**Background**
Plants that move goods on open-bottom plastic pallets want the short runs between lines, stores and docks done without a driver. They need a driverless low-lift pallet truck that finds its own way, shares the aisle with people and charges itself between jobs.

**Goals**
- Carry 1,500 kg with its centre 600 mm from the fork heel. Loads stand up to 1,500 mm high, pallet included.
- Raise the pallet at least 100 mm clear of the floor within 5 s.
- Travel laden at 1 m/s or more, and climb 3% ramps.
- Stop laden from full speed within 0.8 m, reaction included.
- Run 4 h between charges at an average draw of 300 W.

**Constraints**
- At most 1,800 mm long, 1,050 wide and 2,100 high. It must turn within a radius of 1.7 m.
- At most 450 kg with its battery, for the goods lifts on site.
- Pallets: 1,000 mm deep and 1,100 wide, on nine feet. The two openings are about 320 mm wide, centred 235 mm either side of the middle, with 98 mm of free height.
- Existing chargers: 48 V, 30 A, with two sprung brushes 98 and 130 mm above the floor, each pressing with 50 N. The truck docks front first.
- Dry indoor concrete floors, 5 to 40 °C. ISO 3691-4 applies, with a stop button in reach on both sides.
- 200 trucks a year, at a works cost of at most 18,000 euros each.
- The maker is a medium-sized builder of industrial trucks. It has machining, welding, sheet and plate work, coating and assembly in house. Foundries, forges, moulders, gear cutters, and makers of hydraulics and electronics are within reach.

**Design reasoning**

**What 1,500 kg does to the truck**

The load weighs 14.7 kN. With the drive wheel at x = 135 and the load rollers near x = 1,170 when the forks are at the top, the rollers take 882/1,035 of it, or 12.5 kN. With the frame's own share, each roller carries about 6.5 kN. The laden truck weighs 1,882 kg.

**1. Lift the forks without a mast**

A mast's forks ride above separate support legs, and both must pass under 98 mm. A solid fork 170 wide with 7.4 kN at 600 mm needs about 28 mm at 200 MPa. That leaves some 60 mm for leg and wheel, plus the cost of a mast for a 100 mm lift. Instead the whole fork frame rises, and rollers swing down out of the forks.

The forks are 90 high when lowered, so they enter with 8 mm to spare. The stroke is 120, which lifts the pallet 112 clear.

They are 1,000 long, and end 2 to 19 mm inside the pallet's far edge. Another 150 would ease each roller to 5.7 kN, but the tips would then stand 130 to 150 mm out beyond the pallet, where people trip over them.

**2. Keep the forks level while they rise**

Two bell cranks and two upper links, each 190 long, form a parallelogram. Over the stroke they swing 18.4° either side of level, and the frame moves 9.7 mm fore and aft. Links of 120 would swing 30° and move it 16 mm. Hollow rubber strips keep the changing slot behind the cabinet under 5 mm.

The cranks push two rods, which turn the roller arms:
- Rod force: 6.2 kN × 140/32 = 27 kN, rising to about 28 kN at the top.
- The 30 × 30 × 3 tube over a 754 mm span buckles at π² × 210,000 × 39,900/754² = 145 kN. A 20 mm solid bar would buckle at 29 kN, with next to nothing in hand.

**3. One cylinder with its safety in the valves**

Load, frame, battery and pump come to about 1,680 kg, or 16.5 kN. A 50 mm bore (1,963 mm²) needs 84 bar, and about 101 bar with friction as an estimate. The pack is rated at 115 bar and relieved at 125. Its 3.6 l/min gives 60,000/1,963 = 30.6 mm/s.

An electric ball screw would also lift this, but needs its own brake and overload protection. The pack has check, relief and throttle valves, and the cylinder carries a burst valve.

**4. One wheel that drives, steers and brakes**

Two fixed drive wheels could steer by their difference in speed. That needs a second traction motor, gearbox, brake and drive, which I expect to cost more than steering one wheel. One 230 mm wheel hangs from a crossed roller ring. Two casters on springs steady the truck while the drive wheel keeps its load.

| | Needed | Available |
|---|---|---|
| Traction, 3% ramp | 554 N slope + 369 N rolling (2%) = 923 N | 4.8 N m × 30 × 0.9/0.115 = 1,130 N |
| Steering at standstill | 0.6 × 4.9 kN × 70/4 mm = 51 N m | 0.64 N m × 240 × 0.8 = 123 N m |
| Speed | 1 m/s | 3,000/30 rpm at the wheel = 1.2 m/s |

The steering reducer's 70 N m becomes 336 N m at the ring gear, so it is not the limit. A sector on that gear meets steel stops at 93°, and four switches check the steering encoder.

The 12 N m brake gives 12 × 30/0.115 = 3,130 N at the tyre.

**5. Leads that twist instead of dragging**

The traction motor turns with the wheel. Its leads hang on the steering axis, free for 500 mm between two split glands, and twist 90° each way. A sheet guard keeps the fixed wiring off them. Leads to the fork frame cross in a clamped slack loop, and the signals there share one trunk cable.

**6. See over the load and around the feet**

The navigation lidar's window starts at 1,832 mm. A 1,500 mm load lifted by 112 stays 220 mm below it. An arch carries the lidar, and a depth camera looks down ahead. Safety scanners sit at both front corners, a pressure-sensing bumper runs below them, and each fork tip has a photoelectric sensor.

**7. Energy for four hours**

300 W × 4 h = 1.2 kWh. A 48 V, 30 Ah lithium iron phosphate battery holds 1.44 kWh in 18 kg, which helps the mass limit. The nickel-plated charging bars stay dead until the truck has docked.

**8. Plate and sheet, because there are only 200 a year**

A 30,000 euro mould for one large cover, spread over 600 trucks, adds 50 euros before any part is made. Frames and covers are therefore cut, folded and welded.
- Forks are 6 mm S235 channels, 170 × 64, with 10 mm stiffeners. Highly loaded lugs, pads and gussets are S355.
- Lugs have tenons that stand in slots, so they set themselves up for welding.
- The linkage's pivot bores in both frames are finished in line after welding, since welding moves them. The cylinder's lugs are reamed before, with play for its pins.
- Pins are 42CrMo4, turned, hardened and ground. Most run in dry composite bushes.
- Gears are hobbed. The acetal charging insulator is milled.
- Motors, gearboxes, wheel, cylinder, pump, battery, sensors and controllers are bought.

**Making**
1. Weld the drive bridge and mill the slewing ring's seat before cheeks and shell block access.
2. Weld the chassis, fork frame, crank shaft, arms, rods, cabinet and arch.
3. Bore the pivots, and only then weld on the two front corner guards, which would block the boring. Mask bores and threads, and powder coat.

**Assembly and service**
1. Press in bushes and bearings.
2. Fit the cylinder, pump, cranks, roller arms and links to the fork frame, then the battery and cover.
3. Hang the slewing ring, steering gear and wheel gearbox under the drive plate.
4. Join the two frames with pins and shims. Level the forks at the threaded rods.
5. Fit the traction motor, bumper and charging plate, then the prewired cabinet, arch and camera.
6. Fill with oil, set the relief valve and steering zero, and test.

For service, the front cover comes off with six screws and the battery lifts out by two handles. Link pins have a puller thread. So that a dead truck can be pushed, a release box must come with it, which isn't in the model yet: a 24 V battery and a sprung button on a 3 m lead. Plugged onto the brake's lead in place of the safety controller, it opens the brake only while the button is held. Hand screws would keep the brake open, and laden on a 3% ramp the truck would then run away, since 554 N of slope beats 369 N of rolling. A sprung lever would have only 70 mm from the steering axis to the cabinet's back as it swings with the motor, and the brake itself fills 51.5 of that. The lever would also need an arm in the cabinet to hold it. If the brake's coil itself has failed, the load comes off and the truck is hoisted by two eye bolts and a strap round the forks.

**Check against the brief**

| Target | Verdict |
|---|---|
| 1,500 kg at 600 mm | Cylinder, rods and rollers (6.5 kN against 8.8) met. Fork frame to be tested; a local peak of about 280 MPa is estimated in the heel gussets, which yield at 355. The fatigue life of their welds isn't shown, and has to be worked out before release |
| 1,500 mm high loads | Met for the lidar's view; stability in turns to be tested |
| 100 mm clear within 5 s | Met: 112 mm, full stroke in 3.9 s |
| 1 m/s, 3% ramp | Met by calculation: held to 1 m/s, of the 1.2 that the motor gives; 1,130 N against 923 |
| Stop within 0.8 m | To be tested. From 1 m/s down a 3% ramp, 0.48 m braking + 0.20 m for 0.2 s of reaction = 0.68 m, if the tyre grips at about half its load. That load is 18.5 − 13.0 on the rollers − 1.2 on the casters = 4.3 kN. From 1.2 m/s the truck would take 0.93 m, so the controller holds it to 1 m/s |
| 4 h at 300 W | Met on capacity; the real average is to be tested |
| Size | Met: 1,480 × 912 × 1,855 mm, and 7 mm longer in mid-lift |
| Turning radius 1.7 m | Met: 1.34 m to the bumper's corner with forks low |
| 450 kg | 382 kg estimated; to be weighed |
| Pallet openings | Met: 8 mm above the forks, about 55 mm beside them at the narrower side |
| Charger | Bars match the brush heights; docking to be tested |
| Dry floors, 5 to 40 °C | To be tested |
| ISO 3691-4 | Not met yet: forks first, a person can go undetected. The rest is to be assessed; stop buttons are on both sides |
| 200 a year | Suits the processes chosen |
| 18,000 euros | Not costed: prices of the bought units and hours in the works have to be added up before release. Served by the single drive unit, folded covers and bought units |

I accept these weak spots, except where a change is named:
- Clearance under the lowered roller-arm pivots is only 17 mm.
- The clevises pass about 1 mm under the heel lugs, and the roller arms about 1 mm under the fork tops, so those pivots have position tolerances: 0.7 mm in the heel lugs, 0.4 in the forks and 0.6 in the roller arms.
- Forks first, the tip sensors see only 300 mm, so speed is held to 0.3 m/s. Their two beams miss a person between or beside the forks: safety-rated detection across the load's full width must be added, and its place worked out.
- There are no entry rollers, so pallets with bottom boards are excluded.

To the buyer: the model that follows has only the two tip sensors behind. The wider detection must be added before the truck is released to work among people.

design.py (build123d, millimetres) builds the pieces and their assembly, and ends with product, the parts list, where each made piece names the folder of its shop programs. Part 1 of 5:

FILE: design.py
"""Autonomous low-lift pallet truck, 1,500 kg. x runs from the front wall to the fork tips; the forks stand 10 mm up."""

from math import acos, asin, atan2, cos, degrees, hypot, pi, radians, sin, sqrt, tan

from build123d import *


SIDES = (-1, 1)
UP, DOWN, AHEAD, ASTERN, NEAR, FAR = (0, 0, 1), (0, 0, -1), (-1, 0, 0), (1, 0, 0), (0, -1, 0), (0, 1, 0)
ON_BASE = (Align.CENTER, Align.CENTER, Align.MIN)
HANGING = (Align.CENTER, Align.CENTER, Align.MAX)
CLEAR = {3: 3.4, 4: 4.5, 5: 5.5, 6: 6.6, 8: 9, 10: 11}  # clearance holes, ISO 273
PITCH = {3: 0.5, 4: 0.7, 5: 0.8, 6: 1, 8: 1.25, 10: 1.5, 20: 2.5}
DRILL_POINT = tan(radians(31))
LUG_T = 12  # all lugs, cheeks and posts
LINK_BLANK, LINK_T = 25, 22  # plate of cranks and links; their eyes are faced to h11, so that their two bushes, 10 deep each, stay 2 apart
LUG_OFF = 21  # from a link's middle to the middle of each of its lugs: a bushed eye enters with 2.5 to spare each way
CRANK_SHIM_T = 2.3  # a pack of shims on the inner side of each crank's eye, made up to leave 0.2: the crank shaft locates the fork frame sideways
POST_OFF, LINK_SHIM = 20, (25.1, 35, 1)  # an upper link enters its posts with 3 to spare; shims DIN 988, 1 or 0.5 as the gap asks, then locate it within 0.5
EYE_R = 26
TENON, TENON_DEEP, MORTISE = 30, 8, (30.4, 12.6)  # each lug stands in a slot of its plate while it is welded

# Base
SHELL_T, SHELL_BEND = 8, 10
BASE_LONG, BASE_HALF, BASE_CORNER, RIM_Z = 202, 364, 62, 331
CREST_Z, CREST_HALF, CREST_FOOT = 355, 110, 130
TONGUE_HALF = 227
FLOOR_Z, FLOOR_T, FLOOR_REAR = 58, 10, 210
WELL_R, WELL_STEP_X, WELL_HALF, PINION_WELL_R = 126, 120, 215, 34  # openings for the drive and the steering pinion
BUMPER_FRONT, BUMPER_HALF, BUMPER_R, BUMPER_REAR = -64, 456, 130, 205
BUMPER_DEEP, BUMPER_Z, BUMPER_HIGH, BUMPER_SEAM = 24, 50, 28, 15
RAIL_T, RAIL_HIGH = 4, 24
BUMPER_LEAD_Y, BUMPER_LEAD_D, BUMPER_NOTCH = -89, 10, (28, 20)  # the bumper's lead passes under the charging box
FLOOR_SLOT_AT, FLOOR_SLOT = (-21, 215), (170, 10)  # behind the bumper, either side of the charging box
GUARD_T, GUARD_HALF, GUARD_R, GUARD_LONG = 3, 440, 75, 200
GUARD_LOW, GUARD_TOP, GUARD_INNER = 112, 178, 345
GUARD_HOLE_Y, GUARD_HOLE_D, GUARD_EYE_D = 305, 12, 22
SCANNER_AT, SCANNER_SCREW_R = (55, 378), 37
SCANNER_SCREWS = [(-SCANNER_SCREW_R, 0), (0, SCANNER_SCREW_R), (SCANNER_SCREW_R, 0)]
DECK_Z, DECK_T = 317, 2
DECK_SCREW_FRONT, DECK_SCREW_REAR = (40, 252), (186, 320)
DECK_SCREWS = [(x, s * y) for x, y in (DECK_SCREW_FRONT, DECK_SCREW_REAR) for s in SIDES]
PLATE_T, PLATE_HALF, TAIL_HALF, TAIL_END, TIE_WIDE = 15, 290, 200, 342, 32  # drive plate and its ties
PLATE_UNDER = DECK_Z - PLATE_T
WAY_D, SMALL_WAY_D, WAY_BUSH_LONG = 38, 22, 15  # cable ways through plate, each with its bush
PLATE_WAYS = [(88, -175, WAY_D), (75, 190, SMALL_WAY_D)]
CHEEK_WAY = (70, 240, WAY_D)
HOIST_AT = (110, 268)  # M10 for two eye bolts, under the deck cover; a strap takes the forks
CASTER_AT, CASTER_Z, CASTER_HOLES, CASTER_WELL = (108, 310), 120, 58, 66
CASTER_WHEEL_D, CASTER_TRAIL, CASTER_SHELF_T = 75, 22, 12
CASTER_TRAVEL, CASTER_PLATE_T, CASTER_TUBE_D, CASTER_STEM_D, CASTER_GUIDE, CASTER_COLLAR = 10, 5, 46, 25, 45, 6  # each way
SPRING_D, SPRING_WIRE, SPRING_FITTED, SPRING_FREE = 38, 6, 90, 105  # 40 N/mm: each caster bears 600 N, 200 to 1,000 over its travel, and the drive wheel the rest
SPRING_Z = CASTER_GUIDE + CASTER_TRAVEL + CASTER_COLLAR
CAP_Z, CAP_D, CAP_LONG = SPRING_Z + SPRING_FITTED, 40, 12

# Charging plate
CHARGE_WIDE, CHARGE_HIGH, CHARGE_Z, CHARGE_BOX, CHARGE_BOX_T = 254, 92, 114, 35, 3
INSULATOR_RIM, INSULATOR_T, INSULATOR_FACE = 4, 16, (170, 64)
INSULATOR_SCREWS, INSULATOR_TAP = [(x, y) for x in (-84, 84) for y in (-24, 24)], 10
CREEP_GROOVE = (5, 3)  # between the bars: width, depth
BAR_LONG, BAR_WIDE, BAR_T, BAR_SUNK, BAR_R, BAR_OFF, BAR_SCREWS, BAR_PLAY = 140, 22, 6, 5, 5.5, 16, (-55, 0, 55), 0.6
SLEEVE_D, SLEEVE_LONG, LUG_PALM, LUG_BARREL, LUG_REACH = 8, 20, 1.7, 5.5, 18  # the middle screw is the terminal
MOUNT_DEEP, MOUNT_HIGH, MOUNT_SCREW_X, MOUNT_SCREW_OFF = 18, 70, -7, 25
MOUNT_GAP = 1.5  # each side, between mount and box; a shim of 1, 1.5 or 2 is dropped into it once the box is on
MOUNT_Y = CHARGE_WIDE / 2 - CHARGE_BOX_T - MOUNT_GAP - LUG_T / 2
CHARGE_WAY = (-80, WAY_D)  # y and diameter

# Steered drive
STEER_X, WHEEL_D, WHEEL_WIDE, WHEEL_WEB, WHEEL_PCD, WHEEL_PILOT = 135, 230, 70, (8, 22), 85, 60
SLEW_BORE, SLEW_OD, SLEW_HIGH, SLEW_TRACK = 115, 240, 28, 178
SLEW_PCD_IN, SLEW_PCD_OUT, SLEW_SCREWS, SLEW_SINK, SLEW_FIRST = 139, 217, 12, 8.6, 15
REGISTER_DEEP, PLATE_BORE = 3, 190
SLEW_Z = PLATE_UNDER + REGISTER_DEEP - SLEW_HIGH
MODULE, GEAR_TEETH, PINION_TEETH, BACKLASH = 2.5, 96, 20, 0.2
GEAR_FACE, GEAR_BOSS, GEAR_BOSS_D, GEAR_PILOT, GEAR_MOUTH, NECK_D = 18, 2, 165, 5, 1.5, 100
GEAR_Z, GEAR_PILOT_D = SLEW_Z - GEAR_BOSS - GEAR_FACE, SLEW_BORE - 0.03
TIGHT = 0.02  # interference of keys and bearing seats
PINION_FACE, PINION_LONG, PINION_HUB, PINION_BORE, PINION_KEY = 18, 35, 36, 20, 6
PINION_RECESS, PINION_WASHER = (26, 7), (8.4, 24, 2)  # for the end screw and its washer, ISO 7093
PINION_ANGLE, PINION_Z = 105, GEAR_Z + 1
REDUCER_PILOT, REDUCER_HOLES, REDUCER_FLANGE, REDUCER_HIGH, REDUCER_D, STEER_MOTOR_HIGH = 40, 58, 8, 100, 70, 105
STOP_R, STOP_ANGLE, STOP_D, SECTOR_HALF, SECTOR_T, SECTOR_RADII = 140, 127.5, 25, 29, 10, (88, 150)  # the stops meet the sector at 93 degrees
SECTOR_SCREWS = [(103, -15), (103, 15)]  # radius, angle
# The sector covers both inner switches within 4 degrees of straight ahead, one inner to 35, inner and outer to 54, the outer to the stop; any other code, or none, is a fault
SWITCH_ANGLES, SENSOR_D, SENSOR_LONG, SENSOR_GAP, SENSOR_NUT = (-64, -25, 25, 64), 12, 80, 2, (17, 4)
NECK_TOP, ADAPTOR_D, ADAPTOR_T, ADAPTOR_BORE, ADAPTOR_SEAT, ADAPTOR_PCD, ADAPTOR_SINK = 319, 150, 18, 50, 3, 78, 6.5
MOTOR_PILOT, MOTOR_PILOT_DEEP, MOTOR_PCD, MOTOR_FLANGE, MOTOR_LONG, MOTOR_SHAFT = 95, 4, 130, 12, 170, 19  # 110 mm servo frame
MOTOR_Z = NECK_TOP - ADAPTOR_SEAT + ADAPTOR_T
BRAKE_HIGH, BRAKE_PCD, ENCODER_PCD = 43, 90, 66
ENCODER_SHAFT, ENCODER_FLAT = 10, 4.5  # the flat clocks the absolute encoder to the rotor's poles
TWIST_T, TWIST_HIGH, TWIST_FRONT, TWIST_WIDE, TWIST_FOOT = 3, 123, 38, 50, (25, 94)  # bracket for the motor's leads
TWIST_FREE, GLAND_D, GLAND_HOLE, GLAND_HIGH, GLAND_THREAD = 500, 32, 32.4, 30, 10  # the leads hang on the steering axis between two glands: 180 degrees a metre
TWIST_LEADS = [(0, 14), (10.5, 6), (-10.5, 6)]  # motor, brake, encoder, all in the glands' parting: x, diameter
GLAND_MOUTH = 18  # bracket and hanger are open at one side: the leads are laid in with their plugs on
DUCT_T, DUCT_HALF, DUCT_DEEP, DUCT_Z = 1.5, 20, 38, (715, 1165)  # the guard between these leads and the fixed wiring
DUCT_FEET, DUCT_FOOT, DUCT_SCREW_Y = (822, 1095), (35, 60), 29.5  # z of each foot; its outer edge and height
TIE_SLOT, TIE_PITCH, TIE_ROWS = (6, 3), 20, 22  # the fixed leads that cross the guard are tied to its front
TWIST_Z = MOTOR_Z + MOTOR_LONG + BRAKE_HIGH + TWIST_HIGH
HANGER_Z = TWIST_Z + GLAND_HIGH + TWIST_FREE + GLAND_THREAD
TRACTION_RATIO, SPUR_RATIO, REDUCER_RATIO = 30, 4.5, 50

# Lift linkage
LIFT, RAISED = 120, 10
ARM, CRANK, LINK_BACK, LINK_RISE = 190, 43.5, 14, 298  # the upper links stand behind and above the cranks
CRANK_T, CRANK_BOSS_D, LINK_R, LINK_CHAMFER = 20, 38, 23, 1
PIVOT_A = (165, 164)  # cranks on the chassis
ARM_ANGLE = degrees(asin((RAISED - LIFT / 2) / ARM))
TUBE_AT, TUBE_D, TUBE_WALL = (130, -8), 40, 8
FORK_Y, LINK_Y = 255, 172
PIN_D, BUSH_D, SMALL_PIN_D, SMALL_BUSH_D, BUSH_WALL, PIN_PLAY = 25, 28, 20, 23, 1.5, 0.04
PIN_GRIP, PIN_NECK, PIN_TAIL, PULLER_D, PULLER_DEEP = 56, (19, 5.3), 4, 8, 14  # the neck takes the keeper; the thread in the tail, a puller
KEEPER_T, KEEPER_WIDE, KEEPER_OFF, KEEPER_PRONG, KEEPER_FLOAT = 5, 36, 26, 7, 2.5  # the fork finds a pin whose hole was drilled off its pilot
CLEVIS_GRIP, CLEVIS_HEAD, CLEVIS_SLOT, PIN_END = 40.5, (26, 3), 20.3, 3  # slot 20 B13, for a crank that is faced to 20 h11
CYLINDER_OFF, CYLINDER_HOLE = 19, 25.25  # the cylinder's lugs are welded on a mandrel, in line within 0.2; its spherical eyes take the rest
FITS, LEAD_IN, PIN_RELIEF = (PIN_D, BUSH_D, SMALL_PIN_D, SMALL_BUSH_D, CYLINDER_HOLE), 0.5, 0.6  # bores H7
CLIP_GROOVE, GROOVE_WIDE, CLIP_T = 19, 1.3, 1.2  # DIN 471
CYLINDER_FOOT, CYLINDER_HEAD, CYLINDER_CLOSED = (290, 349), (293, 684), 325
BEAM_X, BEAM_HIGH = (234, 330), 50
CHEEK_TENONS, CRANK_TENONS, POST_TENONS, CYLINDER_TENONS = (75, 150), (166,), (175,), (288,)  # x of each
FLAG_Y, FLAG_T, FLAG_TIP, FLAG_Z, FLAG_STEM = 73, 6, 178, (385, 400), (232, 257)  # on the fork frame: the lift switches see the stroke one to one
LIFT_SWITCH_X, LIFT_SWITCH_LONG, LIFT_TRIP, LIFT_SET = 187, 45, 1.5, 6  # each is half covered 1.5 before its end of the stroke, and is set by 6 either way in its slot
LIFT_SWITCHES = [(LIFT_SWITCH_X, FLAG_Z[0] - RAISED + LIFT_TRIP), (LIFT_SWITCH_X, FLAG_Z[1] - RAISED + LIFT - LIFT_TRIP)]  # down, up
SWITCH_POST_Y, SWITCH_POST_WIDE, SWITCH_SLOT = 91, 28, 12.5
CLEVIS_LONG, CLEVIS_WIDE, ROD_SQUARE, ROD_WALL, ROD_EYE_WIDE = 80, 40, 30, 3, 88  # clevis DIN 71752 G 20 x 40
STUD_THREAD, STUD_COLLAR, STUD_SPIGOT, STUD_IN, STUD_RELIEF = 50, 6, 25, 28, (16.4, 5)
SWING, SWING_CRANK, SWING_T, SWING_GAP, SWING_EYE = 140, 32, 15, 92, 18
SWING_WEB, SWING_TOP_EYE, SET_GROOVE = (38, 88), 16, (16, 6.5)  # diameter and width of the groove for a set screw
DIMPLE_D, DIMPLE_DEEP = 6.5, 3.5  # to the drill's point
NECK_LONG, NECK_T, NECK_CLEAR = 60, 25, (27, 18, 12)  # the rod's neck is hollowed where it comes down on the pivot axle: ahead of and under its eye, radius
PIVOT_C = (1090, 45)  # roller arms in the forks
HEEL_POSITION, FORK_POSITION, SWING_POSITION = 0.7, 0.4, 0.6  # tolerance zones of the pivots in heel lugs, forks and roller arms
ROLLER_D, ROLLER_WIDE, ROLLER_BEARING = 80, 88, (20, 47, 14)

# Fork frame
HOUSING_FRONT, HEEL_X, HOUSING_HALF, HOUSING_T, HOUSING_BEND, HEEL_T = 224, 417, 340, 6, 8, 10
HOUSING_TOP, SLOPE_X, SLOPE_LOW = 772, 299, 729
PORTAL = (290, 215, 208)  # half width and height of the low opening, half width of the high one
SHELF_Z, SHELF_T = 485, 8
SHELF_TOP = SHELF_Z + SHELF_T
CABLE_WAY, HOSE_WAY = (373, -68, 50), (366, -120, WAY_D)  # in the shelf: x, y, diameter
HEEL_NOTCH, PALLET_EYE_Z = (52, 94), 128
PIN_ACCESS_D, LINK_ACCESS_D = 36, 32  # for drills, reamer and pin
HEEL_LUG_UNDER = 20  # from the heel pin to the edge under which the clevis swings
GUSSET_FRONT, GUSSET_KNEE, GUSSET_TOP = 376, 210, 400
FORK_TOP, FORK_WIDE, FORK_HIGH, FORK_T, FORK_BEND, FORK_LONG = 90 + RAISED, 170, 64, 6, 8, 1000  # the tips end just inside the pallet, where nobody trips over them
FORK_LOW = FORK_TOP - FORK_HIGH
FORK_WINDOW, TIP_LONG, TIP_DROOP, NOSE_HIGH, NOSE_HALF, NOSE_T, NOSE_STRAIGHT = (1065, 1255, 100), 120, 7, 32, 48, 4, 28
TIP_X = HEEL_X + FORK_LONG - TIP_LONG
STIFFENER_OFF, STIFFENER_T, STIFFENER_END = LUG_OFF + LUG_T, 10, 1055
PAD_X, PAD_TAPER, PAD_TOP = (850, 1190), 120, 79  # doublers in the fork's walls
TROUGH, TROUGH_X = (15, 10, 2), (480, 1250)  # open along its top: the lead of the sensor in the tip is laid in through a gap of 5
FORK_WAY = (FORK_Y - 58, 74)  # y and z of that lead's bush in the heel plate; its bore of 16 passes an M12 plug
STRIP_WIDE, STRIP_WALL, STRIP_LOW = 24, 2, 230  # hollow rubber strips shut the slot behind the cabinet to under 5 over the whole stroke
HOOD_SKIRT_T, TRIM_LOW, TRIM_FOOT_X = 2, 273, 358
SKIRT_SCREWS = [(y, z) for y in (-120, 120) for z in (310, 690)]
TAB_Y, TAB_T, TAB_WIDE, TAB_SCREW_Z, TAB_SCREW_OFF, TAB_TOP_X = 308, 5, 40, 740, 10, 249
CHARGE_SOCKET_AT, CHARGE_SOCKET_HOLE, PENDANT_AT, PENDANT_HOLE = (252, 737), 20.2, (274, 703), 16.2
BATTERY_AT, BATTERY_SIZE, CLAMP_T, CLAMP_WIDE, CLAMP_ROD_OFF, CLAMP_ROD = (324, 194), (126, 265, 225), 6, 30, 67, 250
BATTERY_STOP, BATTERY_HANDLE = (90, 6, 20), (72, 100, 38)  # handles: from the middle, length, height
BATTERY_SOCKETS, FUSE_LONG = [(41, 85), (41, 55), (26, 127), (8, 150), (48, 150)], 26  # plus, minus, pump minus, CAN and enable, hand charger: x, z
FUSED_POLES = [BATTERY_SOCKETS[0], BATTERY_SOCKETS[-1]]
PACK_AT, PACK_HOLES = (321, -215), 82
PACK_PORT, PACK_ELBOW, PACK_VALVE, PACK_STUDS = (45, 34, 108), 18, (-25, 0, 178), [(-12, 105, 127), (-12, 130, 127)]
JUNCTION_AT, JUNCTION, JUNCTION_HOLES, JUNCTION_PITCH, JUNCTION_SOCKETS, TRUNK_GLAND = (246, -138), (28, 190, 28), 176, 22, 6, (18, 16)

# Cabinet
CABINET_FRONT, CABINET_REAR, CABINET_HALF, CABINET_T, CABINET_TOP, TOP_T = 64, 208, 234, 3, 1380, 6
CABINET_PORTAL, FOOT_INNER, FOOT_X, FOOT_BAR_T, CLINCH_HOLE = (205, 520), 204, (72, 194), 8, 6.4
LEAD_NOTCH = (45, 610)  # half width and top: the motor's power lead swings through here at full lock; the fork housing covers it
FOOT_SCREWS = [(x, s * 216) for x in (92, 175) for s in SIDES]
COVER_T, COVER_APEX, COVER_CORNER, COVER_LOW = 1.5, 47, 60, 323
COVER_EDGE = [(214, 634, 10), (121, 678, 14), (121, 1234, 14), (160, 1252, 10)]  # x, z, radius
COVER_SCREW_X, COVER_SCREW_Z = 133, (467, 648, 1317)
WINDOW, SCREEN_Z, SURROUND_X, PANEL_X, PANEL_HIGH, PANEL_T = (200, 115), 1260, 66, 72, 180, 4
SCREEN_CUTOUT, SCREEN_HOLES = (192, 138), (216, 120)  # 7 inch panel
LENS_X, LENS_Z, LENS_HIGH, LENS_T = (126, 166), 1092, 274, 3
LENS_SCREWS = [(159, LENS_Z - 122), (133, LENS_Z), (159, LENS_Z + 122)]
LIGHT_X, LIGHT_SLOT, LIGHT_BOARD, LIGHT_POSTS, POST_HIGH = 149, (204, 12), (34, 250), [(11, -95), (11, 0), (11, 95)], 8
BUTTON_X, STOP_Z, KEY_Z, START_Z, BUTTON_HOLE, START_HOLE = 153, 894, 838, 775, 22.3, 19.2  # 22.3: panel hole of IEC 60947-5-1
SOUND_AT, ANTENNA_AT = (168, 726), (183, 1352)
MASTER_AT, MASTER_BLOCK = (165, 750), (44, 34)  # battery master switch, in the far wall
BACK_T, BACK_HALF, BACK_Z, BACK_BAR, BACK_BAR_Y, BACK_SCREW_Z = 4, 200, (630, 1160), (8, 24), 188, (650, 895, 1140)
BACK_X = CABINET_REAR - CABINET_T - BACK_BAR[0] - BACK_T
UNITS = {  # on the backplate, either side of the motor's leads: places (y, z), then width, height, depth and sockets in each of two rows
    "Contactor": ([(-55, 750), (55, 750), (-135, 750)], 46, 60, 70, 2),
    "Fuse block": ([(-120, 672)], 80, 44, 40, 5),
    "Branch fuse block": ([(135, 750)], 60, 44, 40, 3),
    "Precharge unit": ([(142, 882)], 46, 44, 35, 2),
    "Traction drive": ([(-95, 845)], 140, 115, 50, 5),
    "Steering drive": ([(100, 822)], 104, 70, 35, 4),
    "Voice unit": ([(62, 882)], 60, 44, 30, 1),
    "Converter": ([(116, 672)], 104, 80, 40, 2),
    "Vehicle computer": ([(-95, 1095)], 140, 120, 50, 5),
}
EAR, EAR_T, SOCKET_HIGH, SOCKET_INSET = 12, 3, 5, 10
DIN_AT, DIN_LONG, DIN_SCREW_OFF = (0, 965), 360, 173
DIN_UNITS = {  # on the rail, likewise
    "Safety controller": ([(-95, DIN_AT[1])], 135, 99, 85, 11),
    "Terminal row": ([(64, DIN_AT[1])], 76, 72, 42, 8),
    "Ethernet switch": ([(123, DIN_AT[1])], 40, 90, 70, 4),
    "Radio client": ([(155, DIN_AT[1])], 22, 90, 76, 1),
}
BOARD_AT, OUTPUT_BOARD, BOARD_HOLES, BOARD_T, BOARD_CORNER, BOARD_HOLE = (100, 1095), (124, 100), (114, 90), 1.6, 2, 3.2
BOARD_SUPPLY, BOARD_INPUTS, BOARD_OUTPUTS, PLUG_HIGH = (38, 40), (-12, 40), [(42.5 - 17 * k, -40) for k in range(6)], 7
BOARD_SAFE, LIGHT_PLUG = (-56, -20), (-10, 0)
TOP_WAYS = [(84, 185), (108, 0)]
GROMMET_HOLE = 20
LOOP_CLAMP_AT, LOOP_CLAMP, LOOP_PITCH, LOOP_SCREWS, LOOP_OFF, LOOP_HOLE = (-110, 550), (76, 20, 24), 12, 62, 17, 9  # grips the cables of the lift's loop

# Sensor arch
LEG_FRONT, LEG_FLANGE, LEG_T, ARCH_Z, ARCH_T = 58, 192, 3, 1710, 6
WAIST_X, WAIST_Z = 170, (1426, 1459, 1638, 1678)
LEG_SCREWS = [(x, s * 216) for x in (95, 175) for s in SIDES]
LEG_SLOTS, LEG_SLOT_X, LEG_SLOT_PITCH, LEG_SLOT_WIDE, LEG_SLOT_TOP, LEG_SLOT_LONG, LEG_SLOT_STEP = 7, 85, 10.5, 6, 1678, 113, 8.5
HOOD_T, HOOD_APEX, HOOD_TOP, HOOD_HALF = 2, 36, 1813, 135
VENTS, VENT_PITCH, VENT_WIDE, VENT_LOW, VENT_LONG, VENT_STEP = 7, 15, 6, 1722, 80, 4.5
HOOD_FOOT_Y, HOOD_FOOT_WIDE, HOOD_SCREW_X = 135, 24, (82, 180)
LIDAR_X, LIDAR_Z, LIDAR_HOLES, LIDAR_PLATE_T, LIDAR_WAY = 110, 1794, (48, 36), 3, 70
LEVEL_RODS, LEVEL_LONG, LEVEL_TOP = [(85, -62), (170, 0), (85, 62)], 130, 1802
CAMERA_AT, CAMERA_WIDE, CAMERA_SQUARE, CAMERA_TILT = (7, 1413), 130, 38, 42
CAMERA_SCREWS, CAMERA_BRACKET_T, CAMERA_FEET = [(12, 0), (1, -13)], 2, [(72, -45), (72, 45)]

# The load: the truck is for open-bottom pallets, and has no entry rollers to climb bottom boards
PALLET_X, PALLET_SIZE, PALLET_LOW, PALLET_DECK, PALLET_FOOT, PALLET_BLEND = 436, (1000, 1100, 140), 2, 35, (158, 145), 20
WEIGHT_X, WEIGHT_SIZE = (689, 1191), (498, 700, 507)


def swung(origin, angle, along, across=0):
    """The point that lies along and across a line from origin at this angle."""
    a = radians(angle)
    return origin[0] + along * cos(a) - across * sin(a), origin[1] + along * sin(a) + across * cos(a)


STEER_AT = (STEER_X, 0)
PINION_AT = swung(STEER_AT, PINION_ANGLE, MODULE * (GEAR_TEETH + PINION_TEETH) / 2)
PIVOT_B = swung(PIVOT_A, ARM_ANGLE, ARM)  # cranks on the fork frame
PIVOT_E = swung(PIVOT_A, ARM_ANGLE, ARM, -CRANK)  # rods on the cranks
LINK_A, LINK_B = [(x + LINK_BACK, z + LINK_RISE) for x, z in (PIVOT_A, PIVOT_B)]
SWING_ANGLE = degrees(asin((ROLLER_D / 2 - PIVOT_C[1]) / SWING))
AXLE_D, PIVOT_F = swung(PIVOT_C, SWING_ANGLE, SWING), swung(PIVOT_C, SWING_ANGLE, 0, SWING_CRANK)
ROD_ANGLE = degrees(atan2(PIVOT_F[1] - PIVOT_E[1], PIVOT_F[0] - PIVOT_E[0]))
ROD_SPAN = hypot(PIVOT_F[0] - PIVOT_E[0], PIVOT_F[1] - PIVOT_E[1])
STUD_X = CLEVIS_LONG - STUD_IN + STUD_THREAD
ROD_TUBE_END = ROD_SPAN - ROD_SQUARE / 2 - NECK_LONG
ROD_TUBE_LONG = round(ROD_TUBE_END - STUD_X - STUD_COLLAR)
CYLINDER_ANGLE = degrees(atan2(CYLINDER_HEAD[1] - CYLINDER_FOOT[1], CYLINDER_HEAD[0] - CYLINDER_FOOT[0]))
CYLINDER_SPAN = hypot(CYLINDER_HEAD[0] - CYLINDER_FOOT[0], CYLINDER_HEAD[1] - CYLINDER_FOOT[1])
HEEL_IN, HOUSING_IN = HEEL_X - HEEL_T, HOUSING_FRONT + HOUSING_T
HEEL_TENONS, LINK_TENONS, HEAD_TENONS = (PIVOT_B[1] + 75,), (LINK_B[1] + 20,), (CYLINDER_HEAD[1] + 5,)  # z of each
KEEPER_ANGLES = {PIVOT_A: 90, PIVOT_B: 90, LINK_A: -135, LINK_B: 90, CYLINDER_FOOT: 145, CYLINDER_HEAD: 180}  # from each pin to its keeper's screw


# ---------------------------------------------------------------- sketches that many pieces share
def outline(*corners):
    """A polygon; a third number rounds that corner."""
    with BuildSketch() as sketch:
        Polygon(*[c[:2] for c in corners], align=None)
        for c in corners:
            if len(c) > 2 and c[2]:
                fillet(sketch.vertices().sort_by_distance((c[0], c[1], 0))[0], c[2])
    return sketch.sketch


def around(*circles):
    """The outline of a belt round circles (x, y, radius), listed anticlockwise."""
    ways = [degrees(atan2(b[1] - a[1], b[0] - a[0]) - acos((a[2] - b[2]) / hypot(b[0] - a[0], b[1] - a[1]))) for a, b in zip(circles, circles[1:] + circles[:1])]
    with BuildSketch() as sketch:
        with BuildLine():
            for k, c in enumerate(circles):
                after, turn = circles[(k + 1) % len(circles)], (ways[k] - ways[k - 1]) % 360
                if c[2]:
                    CenterArc(c[:2], c[2], ways[k - 1], turn)
                Line(swung(c, ways[k], c[2]), swung(after, ways[k], after[2]))
        make_face()
    return sketch.sketch


def folded(points, t, r):
    """The section of a bent sheet: one face runs through the points, the metal lies on its left, r is the inside radius (or a point's third number)."""
    heads = [degrees(atan2(b[1] - a[1], b[0] - a[0])) for a, b in zip(points, points[1:])]
    right, left = [], []
    for p, before, after in zip(points, heads[:1] + heads, heads + heads[-1:]):
        turn, inside = (after - before + 180) % 360 - 180, p[2] if len(p) > 2 else r
        radii = (0, 0) if not turn else (inside + t, inside) if turn > 0 else (inside, inside + t)
        right.append((*p[:2], radii[0]))
        left.append((*swung(p, before + turn / 2, 0, t / cos(radians(turn / 2))), radii[1]))
    return outline(*right, *left[::-1])


def mirrored(*half):
    """Corners on the +y side, followed by their mirror images."""
    return [*half, *[(c[0], -c[1], *c[2:]) for c in half[::-1] if c[1]]]


def crease(apex, corner, half, back=0):
    """All that lies behind a creased front, seen from above; back: measured from its face."""
    slope = (corner - apex) / half
    tip = apex + back * hypot(1, slope)
    return outline(*mirrored((400, 300), (tip + 300 * slope, 300), (tip, 0)))


def teeth(count):
    """Involute spur teeth, 20 degrees; a tooth points along +x."""
    pitch = MODULE * count / 2
    base, tip, root = pitch * cos(radians(20)), pitch + MODULE, pitch - 1.25 * MODULE
    involute = lambda r: tan(acos(base / r)) - acos(base / r)
    half = lambda r: degrees((pi * MODULE / 2 - BACKLASH) / 2 / pitch + involute(pitch) - involute(r))
    fillet_r = MODULE / 4
    foot = root + fillet_r
    start = max(base + 0.1, foot)
    foot_half = half(start) * (start / foot) ** 2  # under the base circle the flank runs on straight
    run_out = foot_half + degrees(fillet_r / root)
    at = lambda r, angle: swung((0, 0), angle, r)
    with BuildLine() as tooth:
        for s in SIDES:
            flank = ThreePointArc(*[at(r, s * half(r)) for r in (tip, (tip + start) / 2, start)])
            if start > foot:
                flank = Line(flank @ 1, at(foot, s * foot_half))
            TangentArc(flank @ 1, at(root, s * run_out), tangent=flank % 1)
        Line(at(tip, -half(tip)), at(tip, half(tip)))
        Line(at(root, run_out), at(root, 360 / count - run_out))
    with BuildSketch() as sketch:
        make_face([edge.rotate(Axis.Z, 360 * k / count) for k in range(count) for edge in tooth.edges()])
    return sketch.sketch


def turned(*corners):
    """A body of revolution about z from (radius, z) corners."""
    with BuildPart() as part:
        with BuildSketch(Plane.XZ):
            add(outline(*corners))
        revolve(axis=Axis.Z)
    return part.part


def ring(bore, outside, low, high):
    return turned((bore / 2, low), (outside / 2, low), (outside / 2, high), (bore / 2, high))


def mouths(part):
    """The edges of all bores that take a pin or a bush."""
    return part.edges().filter_by(GeomType.CIRCLE).filter_by(lambda e: e.is_closed and round(2 * e.radius, 2) in FITS)


def upright_plate(shape, t, holes=()):
    """A plate that stands along the truck, centred on y = 0; holes: (x, z, diameter)."""
    with BuildPart() as plate:
        with BuildSketch(Plane.XZ):
            add(shape)
            for x, z, d in holes:
                with Locations((x, z)):
                    Circle(d / 2, mode=Mode.SUBTRACT)
        extrude(amount=t / 2, both=True)
        if mouths(plate):
            chamfer(mouths(plate), LEAD_IN)
    return plate.part


def level_plate(shape, t, holes=()):
    """A plate that lies flat, centred on z = 0; holes: (x, y, diameter)."""
    with BuildPart() as plate:
        with BuildSketch():
            add(shape)
            for x, y, d in holes:
                with Locations((x, y)):
                    Circle(d / 2, mode=Mode.SUBTRACT)
        extrude(amount=t / 2, both=True)
    return plate.part


def pairs_at(y, off=LUG_OFF):
    """Both sides of a pair of places at -y and y."""
    return [s * y + k * off for s in SIDES for k in SIDES]


def keeper_screw(pivot):
    return swung(pivot, KEEPER_ANGLES[pivot], KEEPER_OFF)


def lug_plate(shape, pivot, tenons, holes=(), keeper=True, bore=PIN_D):
    """A lug with its pin hole, the thread of the pin's keeper, and tenons (x, z) on the edge that is welded."""
    with BuildSketch() as blank:
        add(shape)
        for x, z in tenons:
            with Locations((x, z)):
                Rectangle(TENON, 2 * TENON_DEEP, rotation=90 * (x == HEEL_IN))
    return upright_plate(blank.sketch, LUG_T, [(*pivot, bore), *[(*keeper_screw(pivot), 6)] * keeper, *holes])


def grid(wide, high):
    return [(a * wide / 2, b * high / 2) for a in SIDES for b in SIDES]


def circle_of(pcd, count, first=0, centre=(0, 0)):
    return [swung(centre, first + 360 * k / count, pcd / 2) for k in range(count)]


def unit_sockets(name):
    """The lower and the upper row of a unit's sockets, about its middle."""
    _, wide, high, _, count = {**UNITS, **DIN_UNITS}[name]
    off = (high / 2 if name in UNITS else high / 4) - SOCKET_INSET
    return [[((k - (count - 1) / 2) * wide / count, s * off) for k in range(count)] for s in SIDES]


def unit_screws(name):
    """Where a unit's ears are screwed down, about its middle."""
    _, wide, high, *_ = UNITS[name]
    return grid(wide + EAR, high - 20) if high > 100 else [(s * (wide + EAR) / 2, 0) for s in SIDES]


# ---------------------------------------------------------------- chassis
def bumper_line(inset, rear):
    """The bumper's outer line, drawn in by inset."""
    return mirrored((rear, BUMPER_HALF - inset), (BUMPER_FRONT + inset, BUMPER_HALF - inset, BUMPER_R - inset))


def make_base_shell():
    with BuildPart() as shell:
        with BuildSketch():
            add(folded(mirrored((BASE_LONG, BASE_HALF), (BASE_CORNER, BASE_HALF), (0, BASE_HALF - BASE_CORNER)), SHELL_T, SHELL_BEND))
        extrude(amount=CREST_Z)
        with BuildSketch(Plane.YZ):
            half = [(TONGUE_HALF, FLOOR_Z), (TONGUE_HALF, GUARD_TOP), (GUARD_HALF, GUARD_TOP), (GUARD_HALF, RIM_Z), (CREST_FOOT, RIM_Z, 6), (CREST_HALF, CREST_Z, 6)]
            add(outline(*half, *[(-c[0], *c[1:]) for c in half[::-1]]))
            with Locations((CHARGE_WAY[0], CHARGE_Z)):
                Circle(CHARGE_WAY[1] / 2, mode=Mode.SUBTRACT)
            with Locations([(s * MOUNT_Y, CHARGE_Z) for s in SIDES]):
                Rectangle(*MORTISE, rotation=90, mode=Mode.SUBTRACT)
        extrude(amount=BASE_LONG, mode=Mode.INTERSECT)
    return shell.part


def make_floor_plate():
    with BuildPart() as plate:
        with BuildSketch():
            add(outline(*bumper_line(BUMPER_DEEP + RAIL_T, FLOOR_REAR)))
            with Locations(STEER_AT):
                Circle(WELL_R, mode=Mode.SUBTRACT)
            with Locations(PINION_AT):
                Circle(PINION_WELL_R, mode=Mode.SUBTRACT)
            with Locations((BUMPER_FRONT + BUMPER_DEEP + RAIL_T, BUMPER_LEAD_Y)):
                RectangleRounded(2 * BUMPER_NOTCH[0], BUMPER_NOTCH[1], 5, mode=Mode.SUBTRACT)
            with Locations([(FLOOR_SLOT_AT[0], s * FLOOR_SLOT_AT[1]) for s in SIDES]):
                SlotOverall(*FLOOR_SLOT, rotation=90, mode=Mode.SUBTRACT)
            add(outline(*mirrored((2 * FLOOR_REAR, WELL_HALF), (WELL_STEP_X, WELL_HALF, 15))), mode=Mode.SUBTRACT)
            with Locations([(CASTER_AT[0], s * CASTER_AT[1]) for s in SIDES]):
                Circle(CASTER_WELL, mode=Mode.SUBTRACT)
        extrude(amount=-FLOOR_T)
    return plate.part


def make_bumper_rail():
    with BuildPart() as rail:
        with BuildSketch():
            add(folded([c[:2] for c in bumper_line(BUMPER_DEEP, BUMPER_REAR)], RAIL_T, BUMPER_R - BUMPER_DEEP - RAIL_T))
        extrude(amount=RAIL_HIGH / 2, both=True)
        with BuildSketch(Plane.YZ):
            with Locations((BUMPER_LEAD_Y, 0)):
                Circle(BUMPER_LEAD_D / 2)
        extrude(amount=BUMPER_FRONT, mode=Mode.SUBTRACT)
    return rail.part


def make_guard_skirt():
    with BuildPart() as skirt:
        with BuildSketch():
            add(folded([(GUARD_LONG, GUARD_HALF), (0, GUARD_HALF), (0, TONGUE_HALF)], GUARD_T, GUARD_R - GUARD_T))
        extrude(amount=(GUARD_TOP - GUARD_LOW) / 2, both=True)
        with BuildSketch(Plane.YZ):
            with Locations((GUARD_HOLE_Y, 0)):
                Circle(GUARD_HOLE_D / 2)
        extrude(amount=GUARD_T, mode=Mode.SUBTRACT)
        with BuildSketch(Plane((GUARD_R, GUARD_HALF - GUARD_R, 0), x_dir=(1, 1, 0), z_dir=(-1, 1, 0))):  # the scanner's status lamp is read here
            Circle(GUARD_EYE_D / 2)
        extrude(amount=GUARD_R + 1, mode=Mode.SUBTRACT)
    return skirt.part


def make_guard_top():
    inner, outer = FORK_Y - LUG_OFF + LUG_T, GUARD_HALF - GUARD_T
    shape = outline((GUARD_T, inner), (BASE_CORNER / 2, inner), (BASE_CORNER / 2, GUARD_INNER - 35), (BASE_CORNER + 4, GUARD_INNER), (GUARD_LONG, GUARD_INNER), (GUARD_LONG, outer), (GUARD_T, outer, GUARD_R - GUARD_T))
    return level_plate(shape, GUARD_T, [(SCANNER_AT[0] + x, SCANNER_AT[1] + y, CLEAR[4]) for x, y in SCANNER_SCREWS])


def make_cheek():
    shape = outline((SHELL_T, FLOOR_Z), (BASE_LONG, FLOOR_Z), (BASE_LONG, PLATE_UNDER), (SHELL_T, PLATE_UNDER))
    return lug_plate(shape, PIVOT_A, [(x, PLATE_UNDER) for x in CHEEK_TENONS], [CHEEK_WAY])


def make_crank_lug():
    front, low = PIVOT_A[0] - 35, CASTER_Z + CASTER_SHELF_T
    return lug_plate(outline((front, low), (BASE_LONG, low, 25), (BASE_LONG, PLATE_UNDER), (front, PLATE_UNDER)), PIVOT_A, [(x, PLATE_UNDER) for x in CRANK_TENONS], keeper=False)


def make_caster_shelf():
    inner, outer, rear = FORK_Y - LUG_OFF + LUG_T / 2, CASTER_AT[1] + 40, CASTER_AT[0] + 44
    shape = outline((SHELL_T + 24, inner), (rear, inner), (rear, outer, 8), (CASTER_AT[0] - 40, outer, 8), (SHELL_T + 24, CASTER_AT[1] - 20))
    return level_plate(shape, CASTER_SHELF_T, [(*CASTER_AT, CASTER_TUBE_D + 1)] + [(CASTER_AT[0] + x, CASTER_AT[1] + y, 8) for x, y in grid(CASTER_HOLES, CASTER_HOLES)])


def drive_plate_taps():
    """Tapped holes of the drive plate by thread: slewing ring and cabinet, steering reducer, deck cover, eye bolts, steering switches."""
    return {8: circle_of(SLEW_PCD_OUT, SLEW_SCREWS, SLEW_FIRST, STEER_AT) + FOOT_SCREWS,
            6: [(PINION_AT[0] + x, PINION_AT[1] + y) for x, y in grid(REDUCER_HOLES, REDUCER_HOLES)],
            5: DECK_SCREWS[:2],
            10: [(HOIST_AT[0], s * HOIST_AT[1]) for s in SIDES],
            SENSOR_D: [swung(STEER_AT, a, STOP_R) for a in SWITCH_ANGLES]}


def make_drive_plate():
    with BuildPart() as plate:
        with BuildSketch():
            add(outline(*mirrored((TAIL_END, TAIL_HALF), (BASE_LONG, TAIL_HALF, 10), (BASE_LONG, PLATE_HALF), (SHELL_T, PLATE_HALF))))
            for x, y, d in [(*STEER_AT, PLATE_BORE), (*PINION_AT, REDUCER_PILOT), *PLATE_WAYS]:
                with Locations((x, y)):
                    Circle(d / 2, mode=Mode.SUBTRACT)
            for y, tenons in ((FORK_Y - LUG_OFF, CHEEK_TENONS), (FORK_Y + LUG_OFF, CRANK_TENONS), (LINK_Y - POST_OFF, POST_TENONS), (LINK_Y + POST_OFF, POST_TENONS), (CYLINDER_OFF, CYLINDER_TENONS)):
                with Locations([(x, s * y) for x in tenons for s in SIDES]):
                    Rectangle(*MORTISE, mode=Mode.SUBTRACT)
        extrude(amount=PLATE_T)
        with Locations(STEER_AT):  # register of the slewing ring, H7
            Cylinder(SLEW_OD / 2, REGISTER_DEEP, align=ON_BASE, mode=Mode.SUBTRACT)
        for d, places in drive_plate_taps().items():
            with Locations(places):
                Cylinder(d / 2, PLATE_T, align=ON_BASE, mode=Mode.SUBTRACT)
    return plate.part


def make_deck_tie():
    front, outer = BASE_LONG - TIE_WIDE, BASE_HALF - SHELL_T
    return level_plate(outline((front, PLATE_HALF), (BASE_LONG, PLATE_HALF), (BASE_LONG, outer), (front, outer)), LUG_T, [(*DECK_SCREW_REAR, 5)])


def make_link_post():
    front, beam_top = LINK_A[0] - EYE_R - 2, DECK_Z + BEAM_HIGH
    with BuildSketch() as shape:
        add(outline((front, DECK_Z), (TAIL_END, DECK_Z), (TAIL_END, beam_top), (250, beam_top + 44, 20), (LINK_A[0] + 17, LINK_A[1] + EYE_R + 2, 20), (front, LINK_A[1] + EYE_R + 2, EYE_R)))
        add(around((*keeper_screw(CYLINDER_FOOT), 8), (*CYLINDER_FOOT, 15)), mode=Mode.SUBTRACT)  # way for the cylinder's pin and its keeper's driver
    return lug_plate(shape.sketch, LINK_A, [(x, DECK_Z) for x in POST_TENONS])


def make_switch_post():  # stands on the front cylinder beam, flush with its top
    front, rear, beam_top = LIFT_SWITCH_X - SWITCH_POST_WIDE / 2, LIFT_SWITCH_X + SWITCH_POST_WIDE / 2, DECK_Z + BEAM_HIGH
    low, top = beam_top - 35, LIFT_SWITCHES[1][1] + LIFT_SET + SWITCH_POST_WIDE / 2
    with BuildSketch() as shape:
        add(outline((front, beam_top - 12, 8), (rear, low, 8), (BEAM_X[0], low), (BEAM_X[0], beam_top), (rear, beam_top + 45, 20), (rear, top, 8), (front, top, 8)))
        with Locations(LIFT_SWITCHES):
            SlotCenterToCenter(2 * LIFT_SET, SWITCH_SLOT, rotation=90, mode=Mode.SUBTRACT)
    return upright_plate(shape.sketch, FLAG_T)


def make_cylinder_beam():
    with BuildPart() as beam:
        with BuildSketch(Plane.YZ):
            Rectangle(2 * (LINK_Y - POST_OFF) - LUG_T, BEAM_HIGH, align=(Align.CENTER, Align.MIN))
        extrude(amount=LUG_T)
    return beam.part


def make_cylinder_lug():
    front, rear, top = BEAM_X[0] + LUG_T, BEAM_X[1], CYLINDER_FOOT[1] + EYE_R
    return lug_plate(outline((front, DECK_Z), (rear, DECK_Z), (rear, top, 8), (front, top, 8)), CYLINDER_FOOT, [(x, DECK_Z) for x in CYLINDER_TENONS], bore=CYLINDER_HOLE)


STOP_LONG = PLATE_UNDER - GEAR_Z + SECTOR_T


def make_steering_stop():
    with BuildPart() as stop:
        Cylinder(STOP_D / 2, STOP_LONG, align=ON_BASE)
    return stop.part


MOUNT_SCREWS = [(MOUNT_SCREW_X, s * MOUNT_SCREW_OFF) for s in SIDES]


def make_charge_mount():
    tenon = SHELL_T - 1
    shape = outline(*mirrored((tenon, TENON / 2), (0, TENON / 2), (0, MOUNT_HIGH / 2), (-MOUNT_DEEP, MOUNT_HIGH / 2, 3)))
    return upright_plate(shape, LUG_T, [(*at, 5) for at in MOUNT_SCREWS])


def make_charge_shim():  # as high as the box, so that it is set flush with its top
    shape = outline(*mirrored((-0.5, CHARGE_HIGH / 2, 2), (-MOUNT_DEEP, CHARGE_HIGH / 2, 2)))
    return upright_plate(shape, MOUNT_GAP, [(*at, CLEAR[6]) for at in MOUNT_SCREWS])


def make_deck_cover():
    front, side = SHELL_T + 1, BASE_HALF - SHELL_T - 1
    corner = BASE_CORNER - 3
    shape = outline(*mirrored((COVER_APEX + 5, 0), (COVER_CORNER - 2, CABINET_HALF + 1), (BASE_LONG, CABINET_HALF + 1, 2), (BASE_LONG, side, 2), (front + corner, side, 8), (front, side - corner, 8))[:-1], (COVER_CORNER - 2, -CABINET_HALF - 1))
    return level_plate(shape, DECK_T, [(x, y, CLEAR[5]) for x, y in DECK_SCREWS])


# ---------------------------------------------------------------- charging plate
def make_charge_box():
    t, half, top = CHARGE_BOX_T, CHARGE_WIDE / 2, CHARGE_HIGH / 2
    with BuildPart() as box:
        with BuildSketch(Plane.XY.offset(-top)):
            add(folded(mirrored((0, half), (-CHARGE_BOX, half)), t, t))
        extrude(amount=CHARGE_HIGH - 2 * t - 1)
        with BuildSketch(Plane.XZ):
            add(folded([(0, top), (-CHARGE_BOX, top), (-CHARGE_BOX, 0)], t, t))
        extrude(amount=half - 2 * t - 1, both=True)
        with BuildSketch(Plane.YZ.offset(-CHARGE_BOX)):
            RectangleRounded(BAR_LONG, 2 * BAR_OFF + BAR_WIDE, 8)  # clears the live nuts
            with Locations(INSULATOR_SCREWS):
                Circle(CLEAR[4] / 2)
        extrude(amount=t, mode=Mode.SUBTRACT)
        with BuildSketch(Plane.XZ):
            with Locations(MOUNT_SCREWS):  # wide, for the folds' scatter
                Circle(CLEAR[6] / 2)
        extrude(amount=half, both=True, mode=Mode.SUBTRACT)
    return box.part


BAR_FIXINGS, BAR_TERMINALS = [(x, s * BAR_OFF) for s in SIDES for x in BAR_SCREWS[::2]], [(BAR_SCREWS[1], s * BAR_OFF) for s in SIDES]
SLEEVE_HOLE = SLEEVE_D + 0.5

def make_charge_insulator():
    with BuildPart() as block:
        Box(CHARGE_WIDE, CHARGE_HIGH, INSULATOR_RIM, align=ON_BASE)
        with BuildSketch(Plane.XY.offset(INSULATOR_RIM)):
            Rectangle(CHARGE_WIDE, CHARGE_HIGH)
        with BuildSketch(Plane.XY.offset(INSULATOR_T)):
            Rectangle(*INSULATOR_FACE)
        loft()  # ramps that lead the charger's brushes on
        with BuildSketch(Plane.XY.offset(INSULATOR_T)):
            with Locations([(0, s * BAR_OFF) for s in SIDES]):
                RectangleRounded(BAR_LONG + BAR_PLAY, BAR_WIDE + BAR_PLAY, BAR_R)
        extrude(amount=-BAR_SUNK, mode=Mode.SUBTRACT)
        with Locations((0, 0, INSULATOR_T)):
            Box(CHARGE_WIDE, *CREEP_GROOVE, align=HANGING, mode=Mode.SUBTRACT)
        for d, places in ((CLEAR[5], BAR_FIXINGS), (SLEEVE_HOLE, BAR_TERMINALS)):
            with Locations(places):
                Cylinder(d / 2, INSULATOR_T, align=ON_BASE, mode=Mode.SUBTRACT)
        with Locations(INSULATOR_SCREWS):
            Cylinder(4 / 2, INSULATOR_TAP, align=ON_BASE, mode=Mode.SUBTRACT)
            Cylinder(3.3 / 2, INSULATOR_TAP + 1.5 * PITCH[4], align=ON_BASE, mode=Mode.SUBTRACT)
    return block.part


SINK_D = 11.3  # takes the head of ISO 10642 M5


def make_charge_bar():
    with BuildPart() as bar:
        with BuildSketch():
            RectangleRounded(BAR_LONG, BAR_WIDE, BAR_R)
        extrude(amount=BAR_T)
        with Locations([(x, 0, BAR_T) for x in BAR_SCREWS]):
            CounterSinkHole(CLEAR[5] / 2, SINK_D / 2, counter_sink_angle=90)
    return bar.part


# ---------------------------------------------------------------- steering
def make_ring_gear():
    boss_top = GEAR_FACE + GEAR_BOSS
    with BuildPart() as gear:
        with BuildSketch():
            add(teeth(GEAR_TEETH))
        extrude(amount=GEAR_FACE)
        pilot, top = GEAR_PILOT_D / 2, boss_top + GEAR_PILOT
        add(turned((0, GEAR_FACE), (GEAR_BOSS_D / 2, GEAR_FACE), (GEAR_BOSS_D / 2, boss_top), (pilot, boss_top), (pilot, top - 1), (pilot - 1, top), (0, top)))
        add(turned((0, 0), (NECK_D / 2 + 1, 0), (NECK_D / 2, 1), (NECK_D / 2, top - GEAR_MOUTH), (NECK_D / 2 + GEAR_MOUTH, top), (0, top)), mode=Mode.SUBTRACT)
        with Locations(circle_of(SLEW_PCD_IN, SLEW_SCREWS)):
            Cylinder(CLEAR[8] / 2, boss_top, align=ON_BASE, mode=Mode.SUBTRACT)
        with Locations([swung((0, 0), a, r) for r, a in SECTOR_SCREWS]):
            Cylinder(8 / 2, GEAR_FACE, align=ON_BASE, mode=Mode.SUBTRACT)
    return gear.part


KEYWAY_TO = PINION_BORE / 2 + 2.8  # DIN 6885


def make_pinion():
    with BuildPart() as pinion:
        with BuildSketch():
            add(teeth(PINION_TEETH))
        extrude(amount=PINION_FACE)
        add(turned((0, 0), (PINION_HUB / 2, 0), (PINION_HUB / 2, PINION_LONG - 1), (PINION_HUB / 2 - 1, PINION_LONG), (PINION_BORE / 2 + 0.5, PINION_LONG), (PINION_BORE / 2, PINION_LONG - 0.5), (0, PINION_LONG - 0.5)))
        with BuildSketch():
            Circle(PINION_BORE / 2)
            Rectangle(KEYWAY_TO, PINION_KEY, align=(Align.MIN, Align.CENTER))
        extrude(amount=PINION_LONG, mode=Mode.SUBTRACT)
        Cylinder(PINION_RECESS[0] / 2, PINION_RECESS[1], align=ON_BASE, mode=Mode.SUBTRACT)
    return pinion.part


def make_stop_sector():
    with BuildPart() as sector:
        with BuildSketch():
            Circle(SECTOR_RADII[1])
            Circle(SECTOR_RADII[0], mode=Mode.SUBTRACT)
            add(outline((0, 0), *[swung((0, 0), s * SECTOR_HALF, 2 * SECTOR_RADII[1]) for s in SIDES]), mode=Mode.INTERSECT)
            with Locations([swung((0, 0), a, r) for r, a in SECTOR_SCREWS]):
                Circle(CLEAR[8] / 2, mode=Mode.SUBTRACT)
        extrude(amount=-SECTOR_T)
    return sector.part


def make_motor_adaptor():
    floor, edge = ADAPTOR_T - MOTOR_PILOT_DEEP, ADAPTOR_D / 2
    with BuildPart() as adaptor:
        add(turned((ADAPTOR_BORE / 2, ADAPTOR_SEAT), (NECK_D / 2, ADAPTOR_SEAT), (NECK_D / 2, 0.5), (NECK_D / 2 + 0.5, 0), (edge, 0), (edge, ADAPTOR_T),
                   (MOTOR_PILOT / 2 + 0.5, ADAPTOR_T), (MOTOR_PILOT / 2, ADAPTOR_T - 0.5), (MOTOR_PILOT / 2, floor), (ADAPTOR_BORE / 2, floor)))
        with Locations([(x, y, floor) for x, y in circle_of(ADAPTOR_PCD, 6)]):
            CounterBoreHole(CLEAR[6] / 2, 11 / 2, ADAPTOR_SINK)
        with Locations(circle_of(MOTOR_PCD, 4, 45)):
            Cylinder(8 / 2, ADAPTOR_T, align=ON_BASE, mode=Mode.SUBTRACT)
    return adaptor.part


def gland_seat(angle):
    """A gland's hole, with a mouth toward angle."""
    with BuildSketch() as seat:
        Circle(GLAND_HOLE / 2)
        Rectangle(TWIST_WIDE, GLAND_MOUTH, rotation=angle, align=(Align.MIN, Align.CENTER))
    return seat.sketch


def make_lead_bracket():
    """Stands on the brake, under two of its screws; z is the steering axis."""
    t, front, half, foot = TWIST_T, -TWIST_FRONT, TWIST_WIDE / 2, TWIST_FOOT[1] / 2
    with BuildPart() as bracket:
        with BuildSketch(Plane.XZ):
            add(folded([(half, TWIST_HIGH), (front, TWIST_HIGH), (front, 0), (front + TWIST_FOOT[0], 0)], t, t))
        extrude(amount=foot, both=True)
        with BuildSketch(Plane.YZ):
            add(outline((-foot, 0), (foot, 0), (foot, 14, 4), (half, 50, 10), (half, TWIST_HIGH), (-half, TWIST_HIGH), (-half, 50, 10), (-foot, 14, 4)))
        extrude(amount=TWIST_FRONT, both=True, mode=Mode.INTERSECT)
        with BuildSketch():
            Circle(27)  # clears the encoder
            with Locations(circle_of(BRAKE_PCD, 3)[1:]):
                Circle(CLEAR[5] / 2)
        extrude(amount=t, mode=Mode.SUBTRACT)
        with BuildSketch(Plane.XY.offset(TWIST_HIGH)):
            add(gland_seat(0))
        extrude(amount=-t, mode=Mode.SUBTRACT)
    return bracket.part


# ---------------------------------------------------------------- lift linkage
CRANK_BORES = [(0, 0, BUSH_D), (ARM, 0, BUSH_D), (ARM, -CRANK, SMALL_BUSH_D)]  # chassis, heel, rod


def crank_plate(t):
    return upright_plate(around((0, 0, EYE_R), (ARM, -CRANK, 19), (ARM, 0, EYE_R)), t, [(*TUBE_AT, TUBE_D + 0.4)])


def make_bell_crank():
    with BuildPart() as crank:
        add(crank_plate(CRANK_T))
        with BuildSketch(Plane.XZ):  # bosses for the flanged bushes
            with Locations([(x, z) for x, z, d in CRANK_BORES if d == BUSH_D]):
                Circle(CRANK_BOSS_D / 2)
        extrude(amount=LINK_T / 2, both=True)
        with BuildSketch(Plane.XZ):
            for x, z, d in CRANK_BORES:
                with Locations((x, z)):
                    Circle(d / 2)
        extrude(amount=LINK_T / 2, both=True, mode=Mode.SUBTRACT)
        chamfer(mouths(crank), LEAD_IN)
    return crank.part


TUBE_LONG = 2 * FORK_Y + CRANK_T - 4


def make_torque_tube():
    with BuildPart() as tube:
        with BuildSketch():
            Circle(TUBE_D / 2)
            Circle(TUBE_D / 2 - TUBE_WALL, mode=Mode.SUBTRACT)
        extrude(amount=TUBE_LONG / 2, both=True)
    return tube.part


def link_plate(t, holes=()):
    return upright_plate(around((0, 0, LINK_R), (ARM, 0, LINK_R)), t, holes)


def make_upper_link():
    with BuildPart() as link:
        add(link_plate(LINK_T, [(0, 0, BUSH_D), (ARM, 0, BUSH_D)]))
        chamfer([edge for face in link.faces().filter_by(Plane.XZ) for edge in face.outer_wire().edges()], LINK_CHAMFER)  # leads it in between its posts
    return link.part


def make_link_pin():
    """Shank f7 below z = 0; neck and tail above."""
    r, neck, top = (PIN_D - PIN_PLAY) / 2, PIN_NECK[1], PIN_NECK[1] + PIN_TAIL
    with BuildPart() as pin:
        add(turned((0, -PIN_GRIP), (r - 1, -PIN_GRIP), (r, 1 - PIN_GRIP), (r, top - 1), (r - 1, top), (0, top)))
        add(ring(PIN_NECK[0], PIN_D, 0, neck), mode=Mode.SUBTRACT)
        tapped, core = top - PULLER_DEEP, (PULLER_D - PITCH[PULLER_D]) / 2
        drilled = tapped - 2 * PITCH[PULLER_D]
        add(turned((0, drilled - core * DRILL_POINT), (core, drilled), (core, tapped), (PULLER_D / 2, tapped), (PULLER_D / 2, top), (0, top)), mode=Mode.SUBTRACT)
    return pin.part


def make_pin_keeper():
    """A fork that takes the pin's neck at the origin; its screw stands on +x."""
    half, slot = KEEPER_WIDE / 2, PIN_NECK[0] + 0.4
    with BuildSketch() as shape:
        add(around((KEEPER_OFF, 0, 9), (8, half, 0), (-KEEPER_PRONG, half, 0), (-KEEPER_PRONG, -half, 0), (8, -half, 0)))
        with Locations((KEEPER_FLOAT, 0)):
            Circle(slot / 2, mode=Mode.SUBTRACT)
            Rectangle(half, slot, align=(Align.MAX, Align.CENTER), mode=Mode.SUBTRACT)
    return level_plate(shape.sketch, KEEPER_T, [(KEEPER_OFF, 0, CLEAR[6])])


def make_clevis_pin():
    """Head above z = 0, shank f7, circlip groove to DIN 471."""
    d, grip, head = SMALL_PIN_D, CLEVIS_GRIP, CLEVIS_HEAD
    r, end = (d - PIN_PLAY) / 2, -grip - GROOVE_WIDE - PIN_END
    with BuildPart() as pin:
        add(turned((0, end), (r - 1, end), (r, end + 1), (r, 0), (head[0] / 2, 0), (head[0] / 2, head[1]), (0, head[1])))
        add(ring(CLIP_GROOVE, d, -grip - GROOVE_WIDE, -grip), mode=Mode.SUBTRACT)
        add(ring(d - PIN_RELIEF, d, -GROOVE_WIDE, 0), mode=Mode.SUBTRACT)  # run-out of the grinding wheel
    return pin.part


AXLE_SIZE, AXLE_LONG = SMALL_PIN_D - 0.02, SWING_GAP + 2 * SWING_T
AXLE_GROOVES = [SWING_T / 2, AXLE_LONG - SWING_T / 2]
DIMPLES = [FORK_T + SWING_T / 2, FORK_WIDE - FORK_T - SWING_T / 2]


def grooved_pin(d, long, grooves):
    """A plain pin from z = 0 up, with grooves for set screws."""
    with BuildPart() as pin:
        Cylinder(d / 2, long, align=ON_BASE)
        chamfer(pin.edges().filter_by(GeomType.CIRCLE), 1)
        for z in grooves:
            add(ring(SET_GROOVE[0], d + 1, z - SET_GROOVE[1] / 2, z + SET_GROOVE[1] / 2), mode=Mode.SUBTRACT)
    return pin.part


def make_axle():
    return grooved_pin(AXLE_SIZE, AXLE_LONG, AXLE_GROOVES)


def make_pivot_axle():
    """Runs through both walls of a fork; the set screws enter dimples on its unloaded side, -x."""
    r = (SMALL_PIN_D - PIN_PLAY) / 2
    with BuildPart() as axle:
        add(grooved_pin(2 * r, FORK_WIDE, []))
        with Locations([Location((DIMPLE_DEEP - r, 0, z), (0, -90, 0)) for z in DIMPLES]):
            add(turned((0, 0), (DIMPLE_D / 2, DIMPLE_D / 2 * DRILL_POINT), (DIMPLE_D / 2, r), (0, r)), mode=Mode.SUBTRACT)
    return axle.part


def make_rod_tube():
    with BuildPart() as tube:
        with BuildSketch(Plane.YZ):
            RectangleRounded(ROD_SQUARE, ROD_SQUARE, ROD_WALL + 1)
            RectangleRounded(ROD_SQUARE - 2 * ROD_WALL, ROD_SQUARE - 2 * ROD_WALL, 1, mode=Mode.SUBTRACT)
        extrude(amount=ROD_TUBE_LONG)
    return tube.part


SPIGOT_D = ROD_SQUARE - 2 * ROD_WALL - 0.3
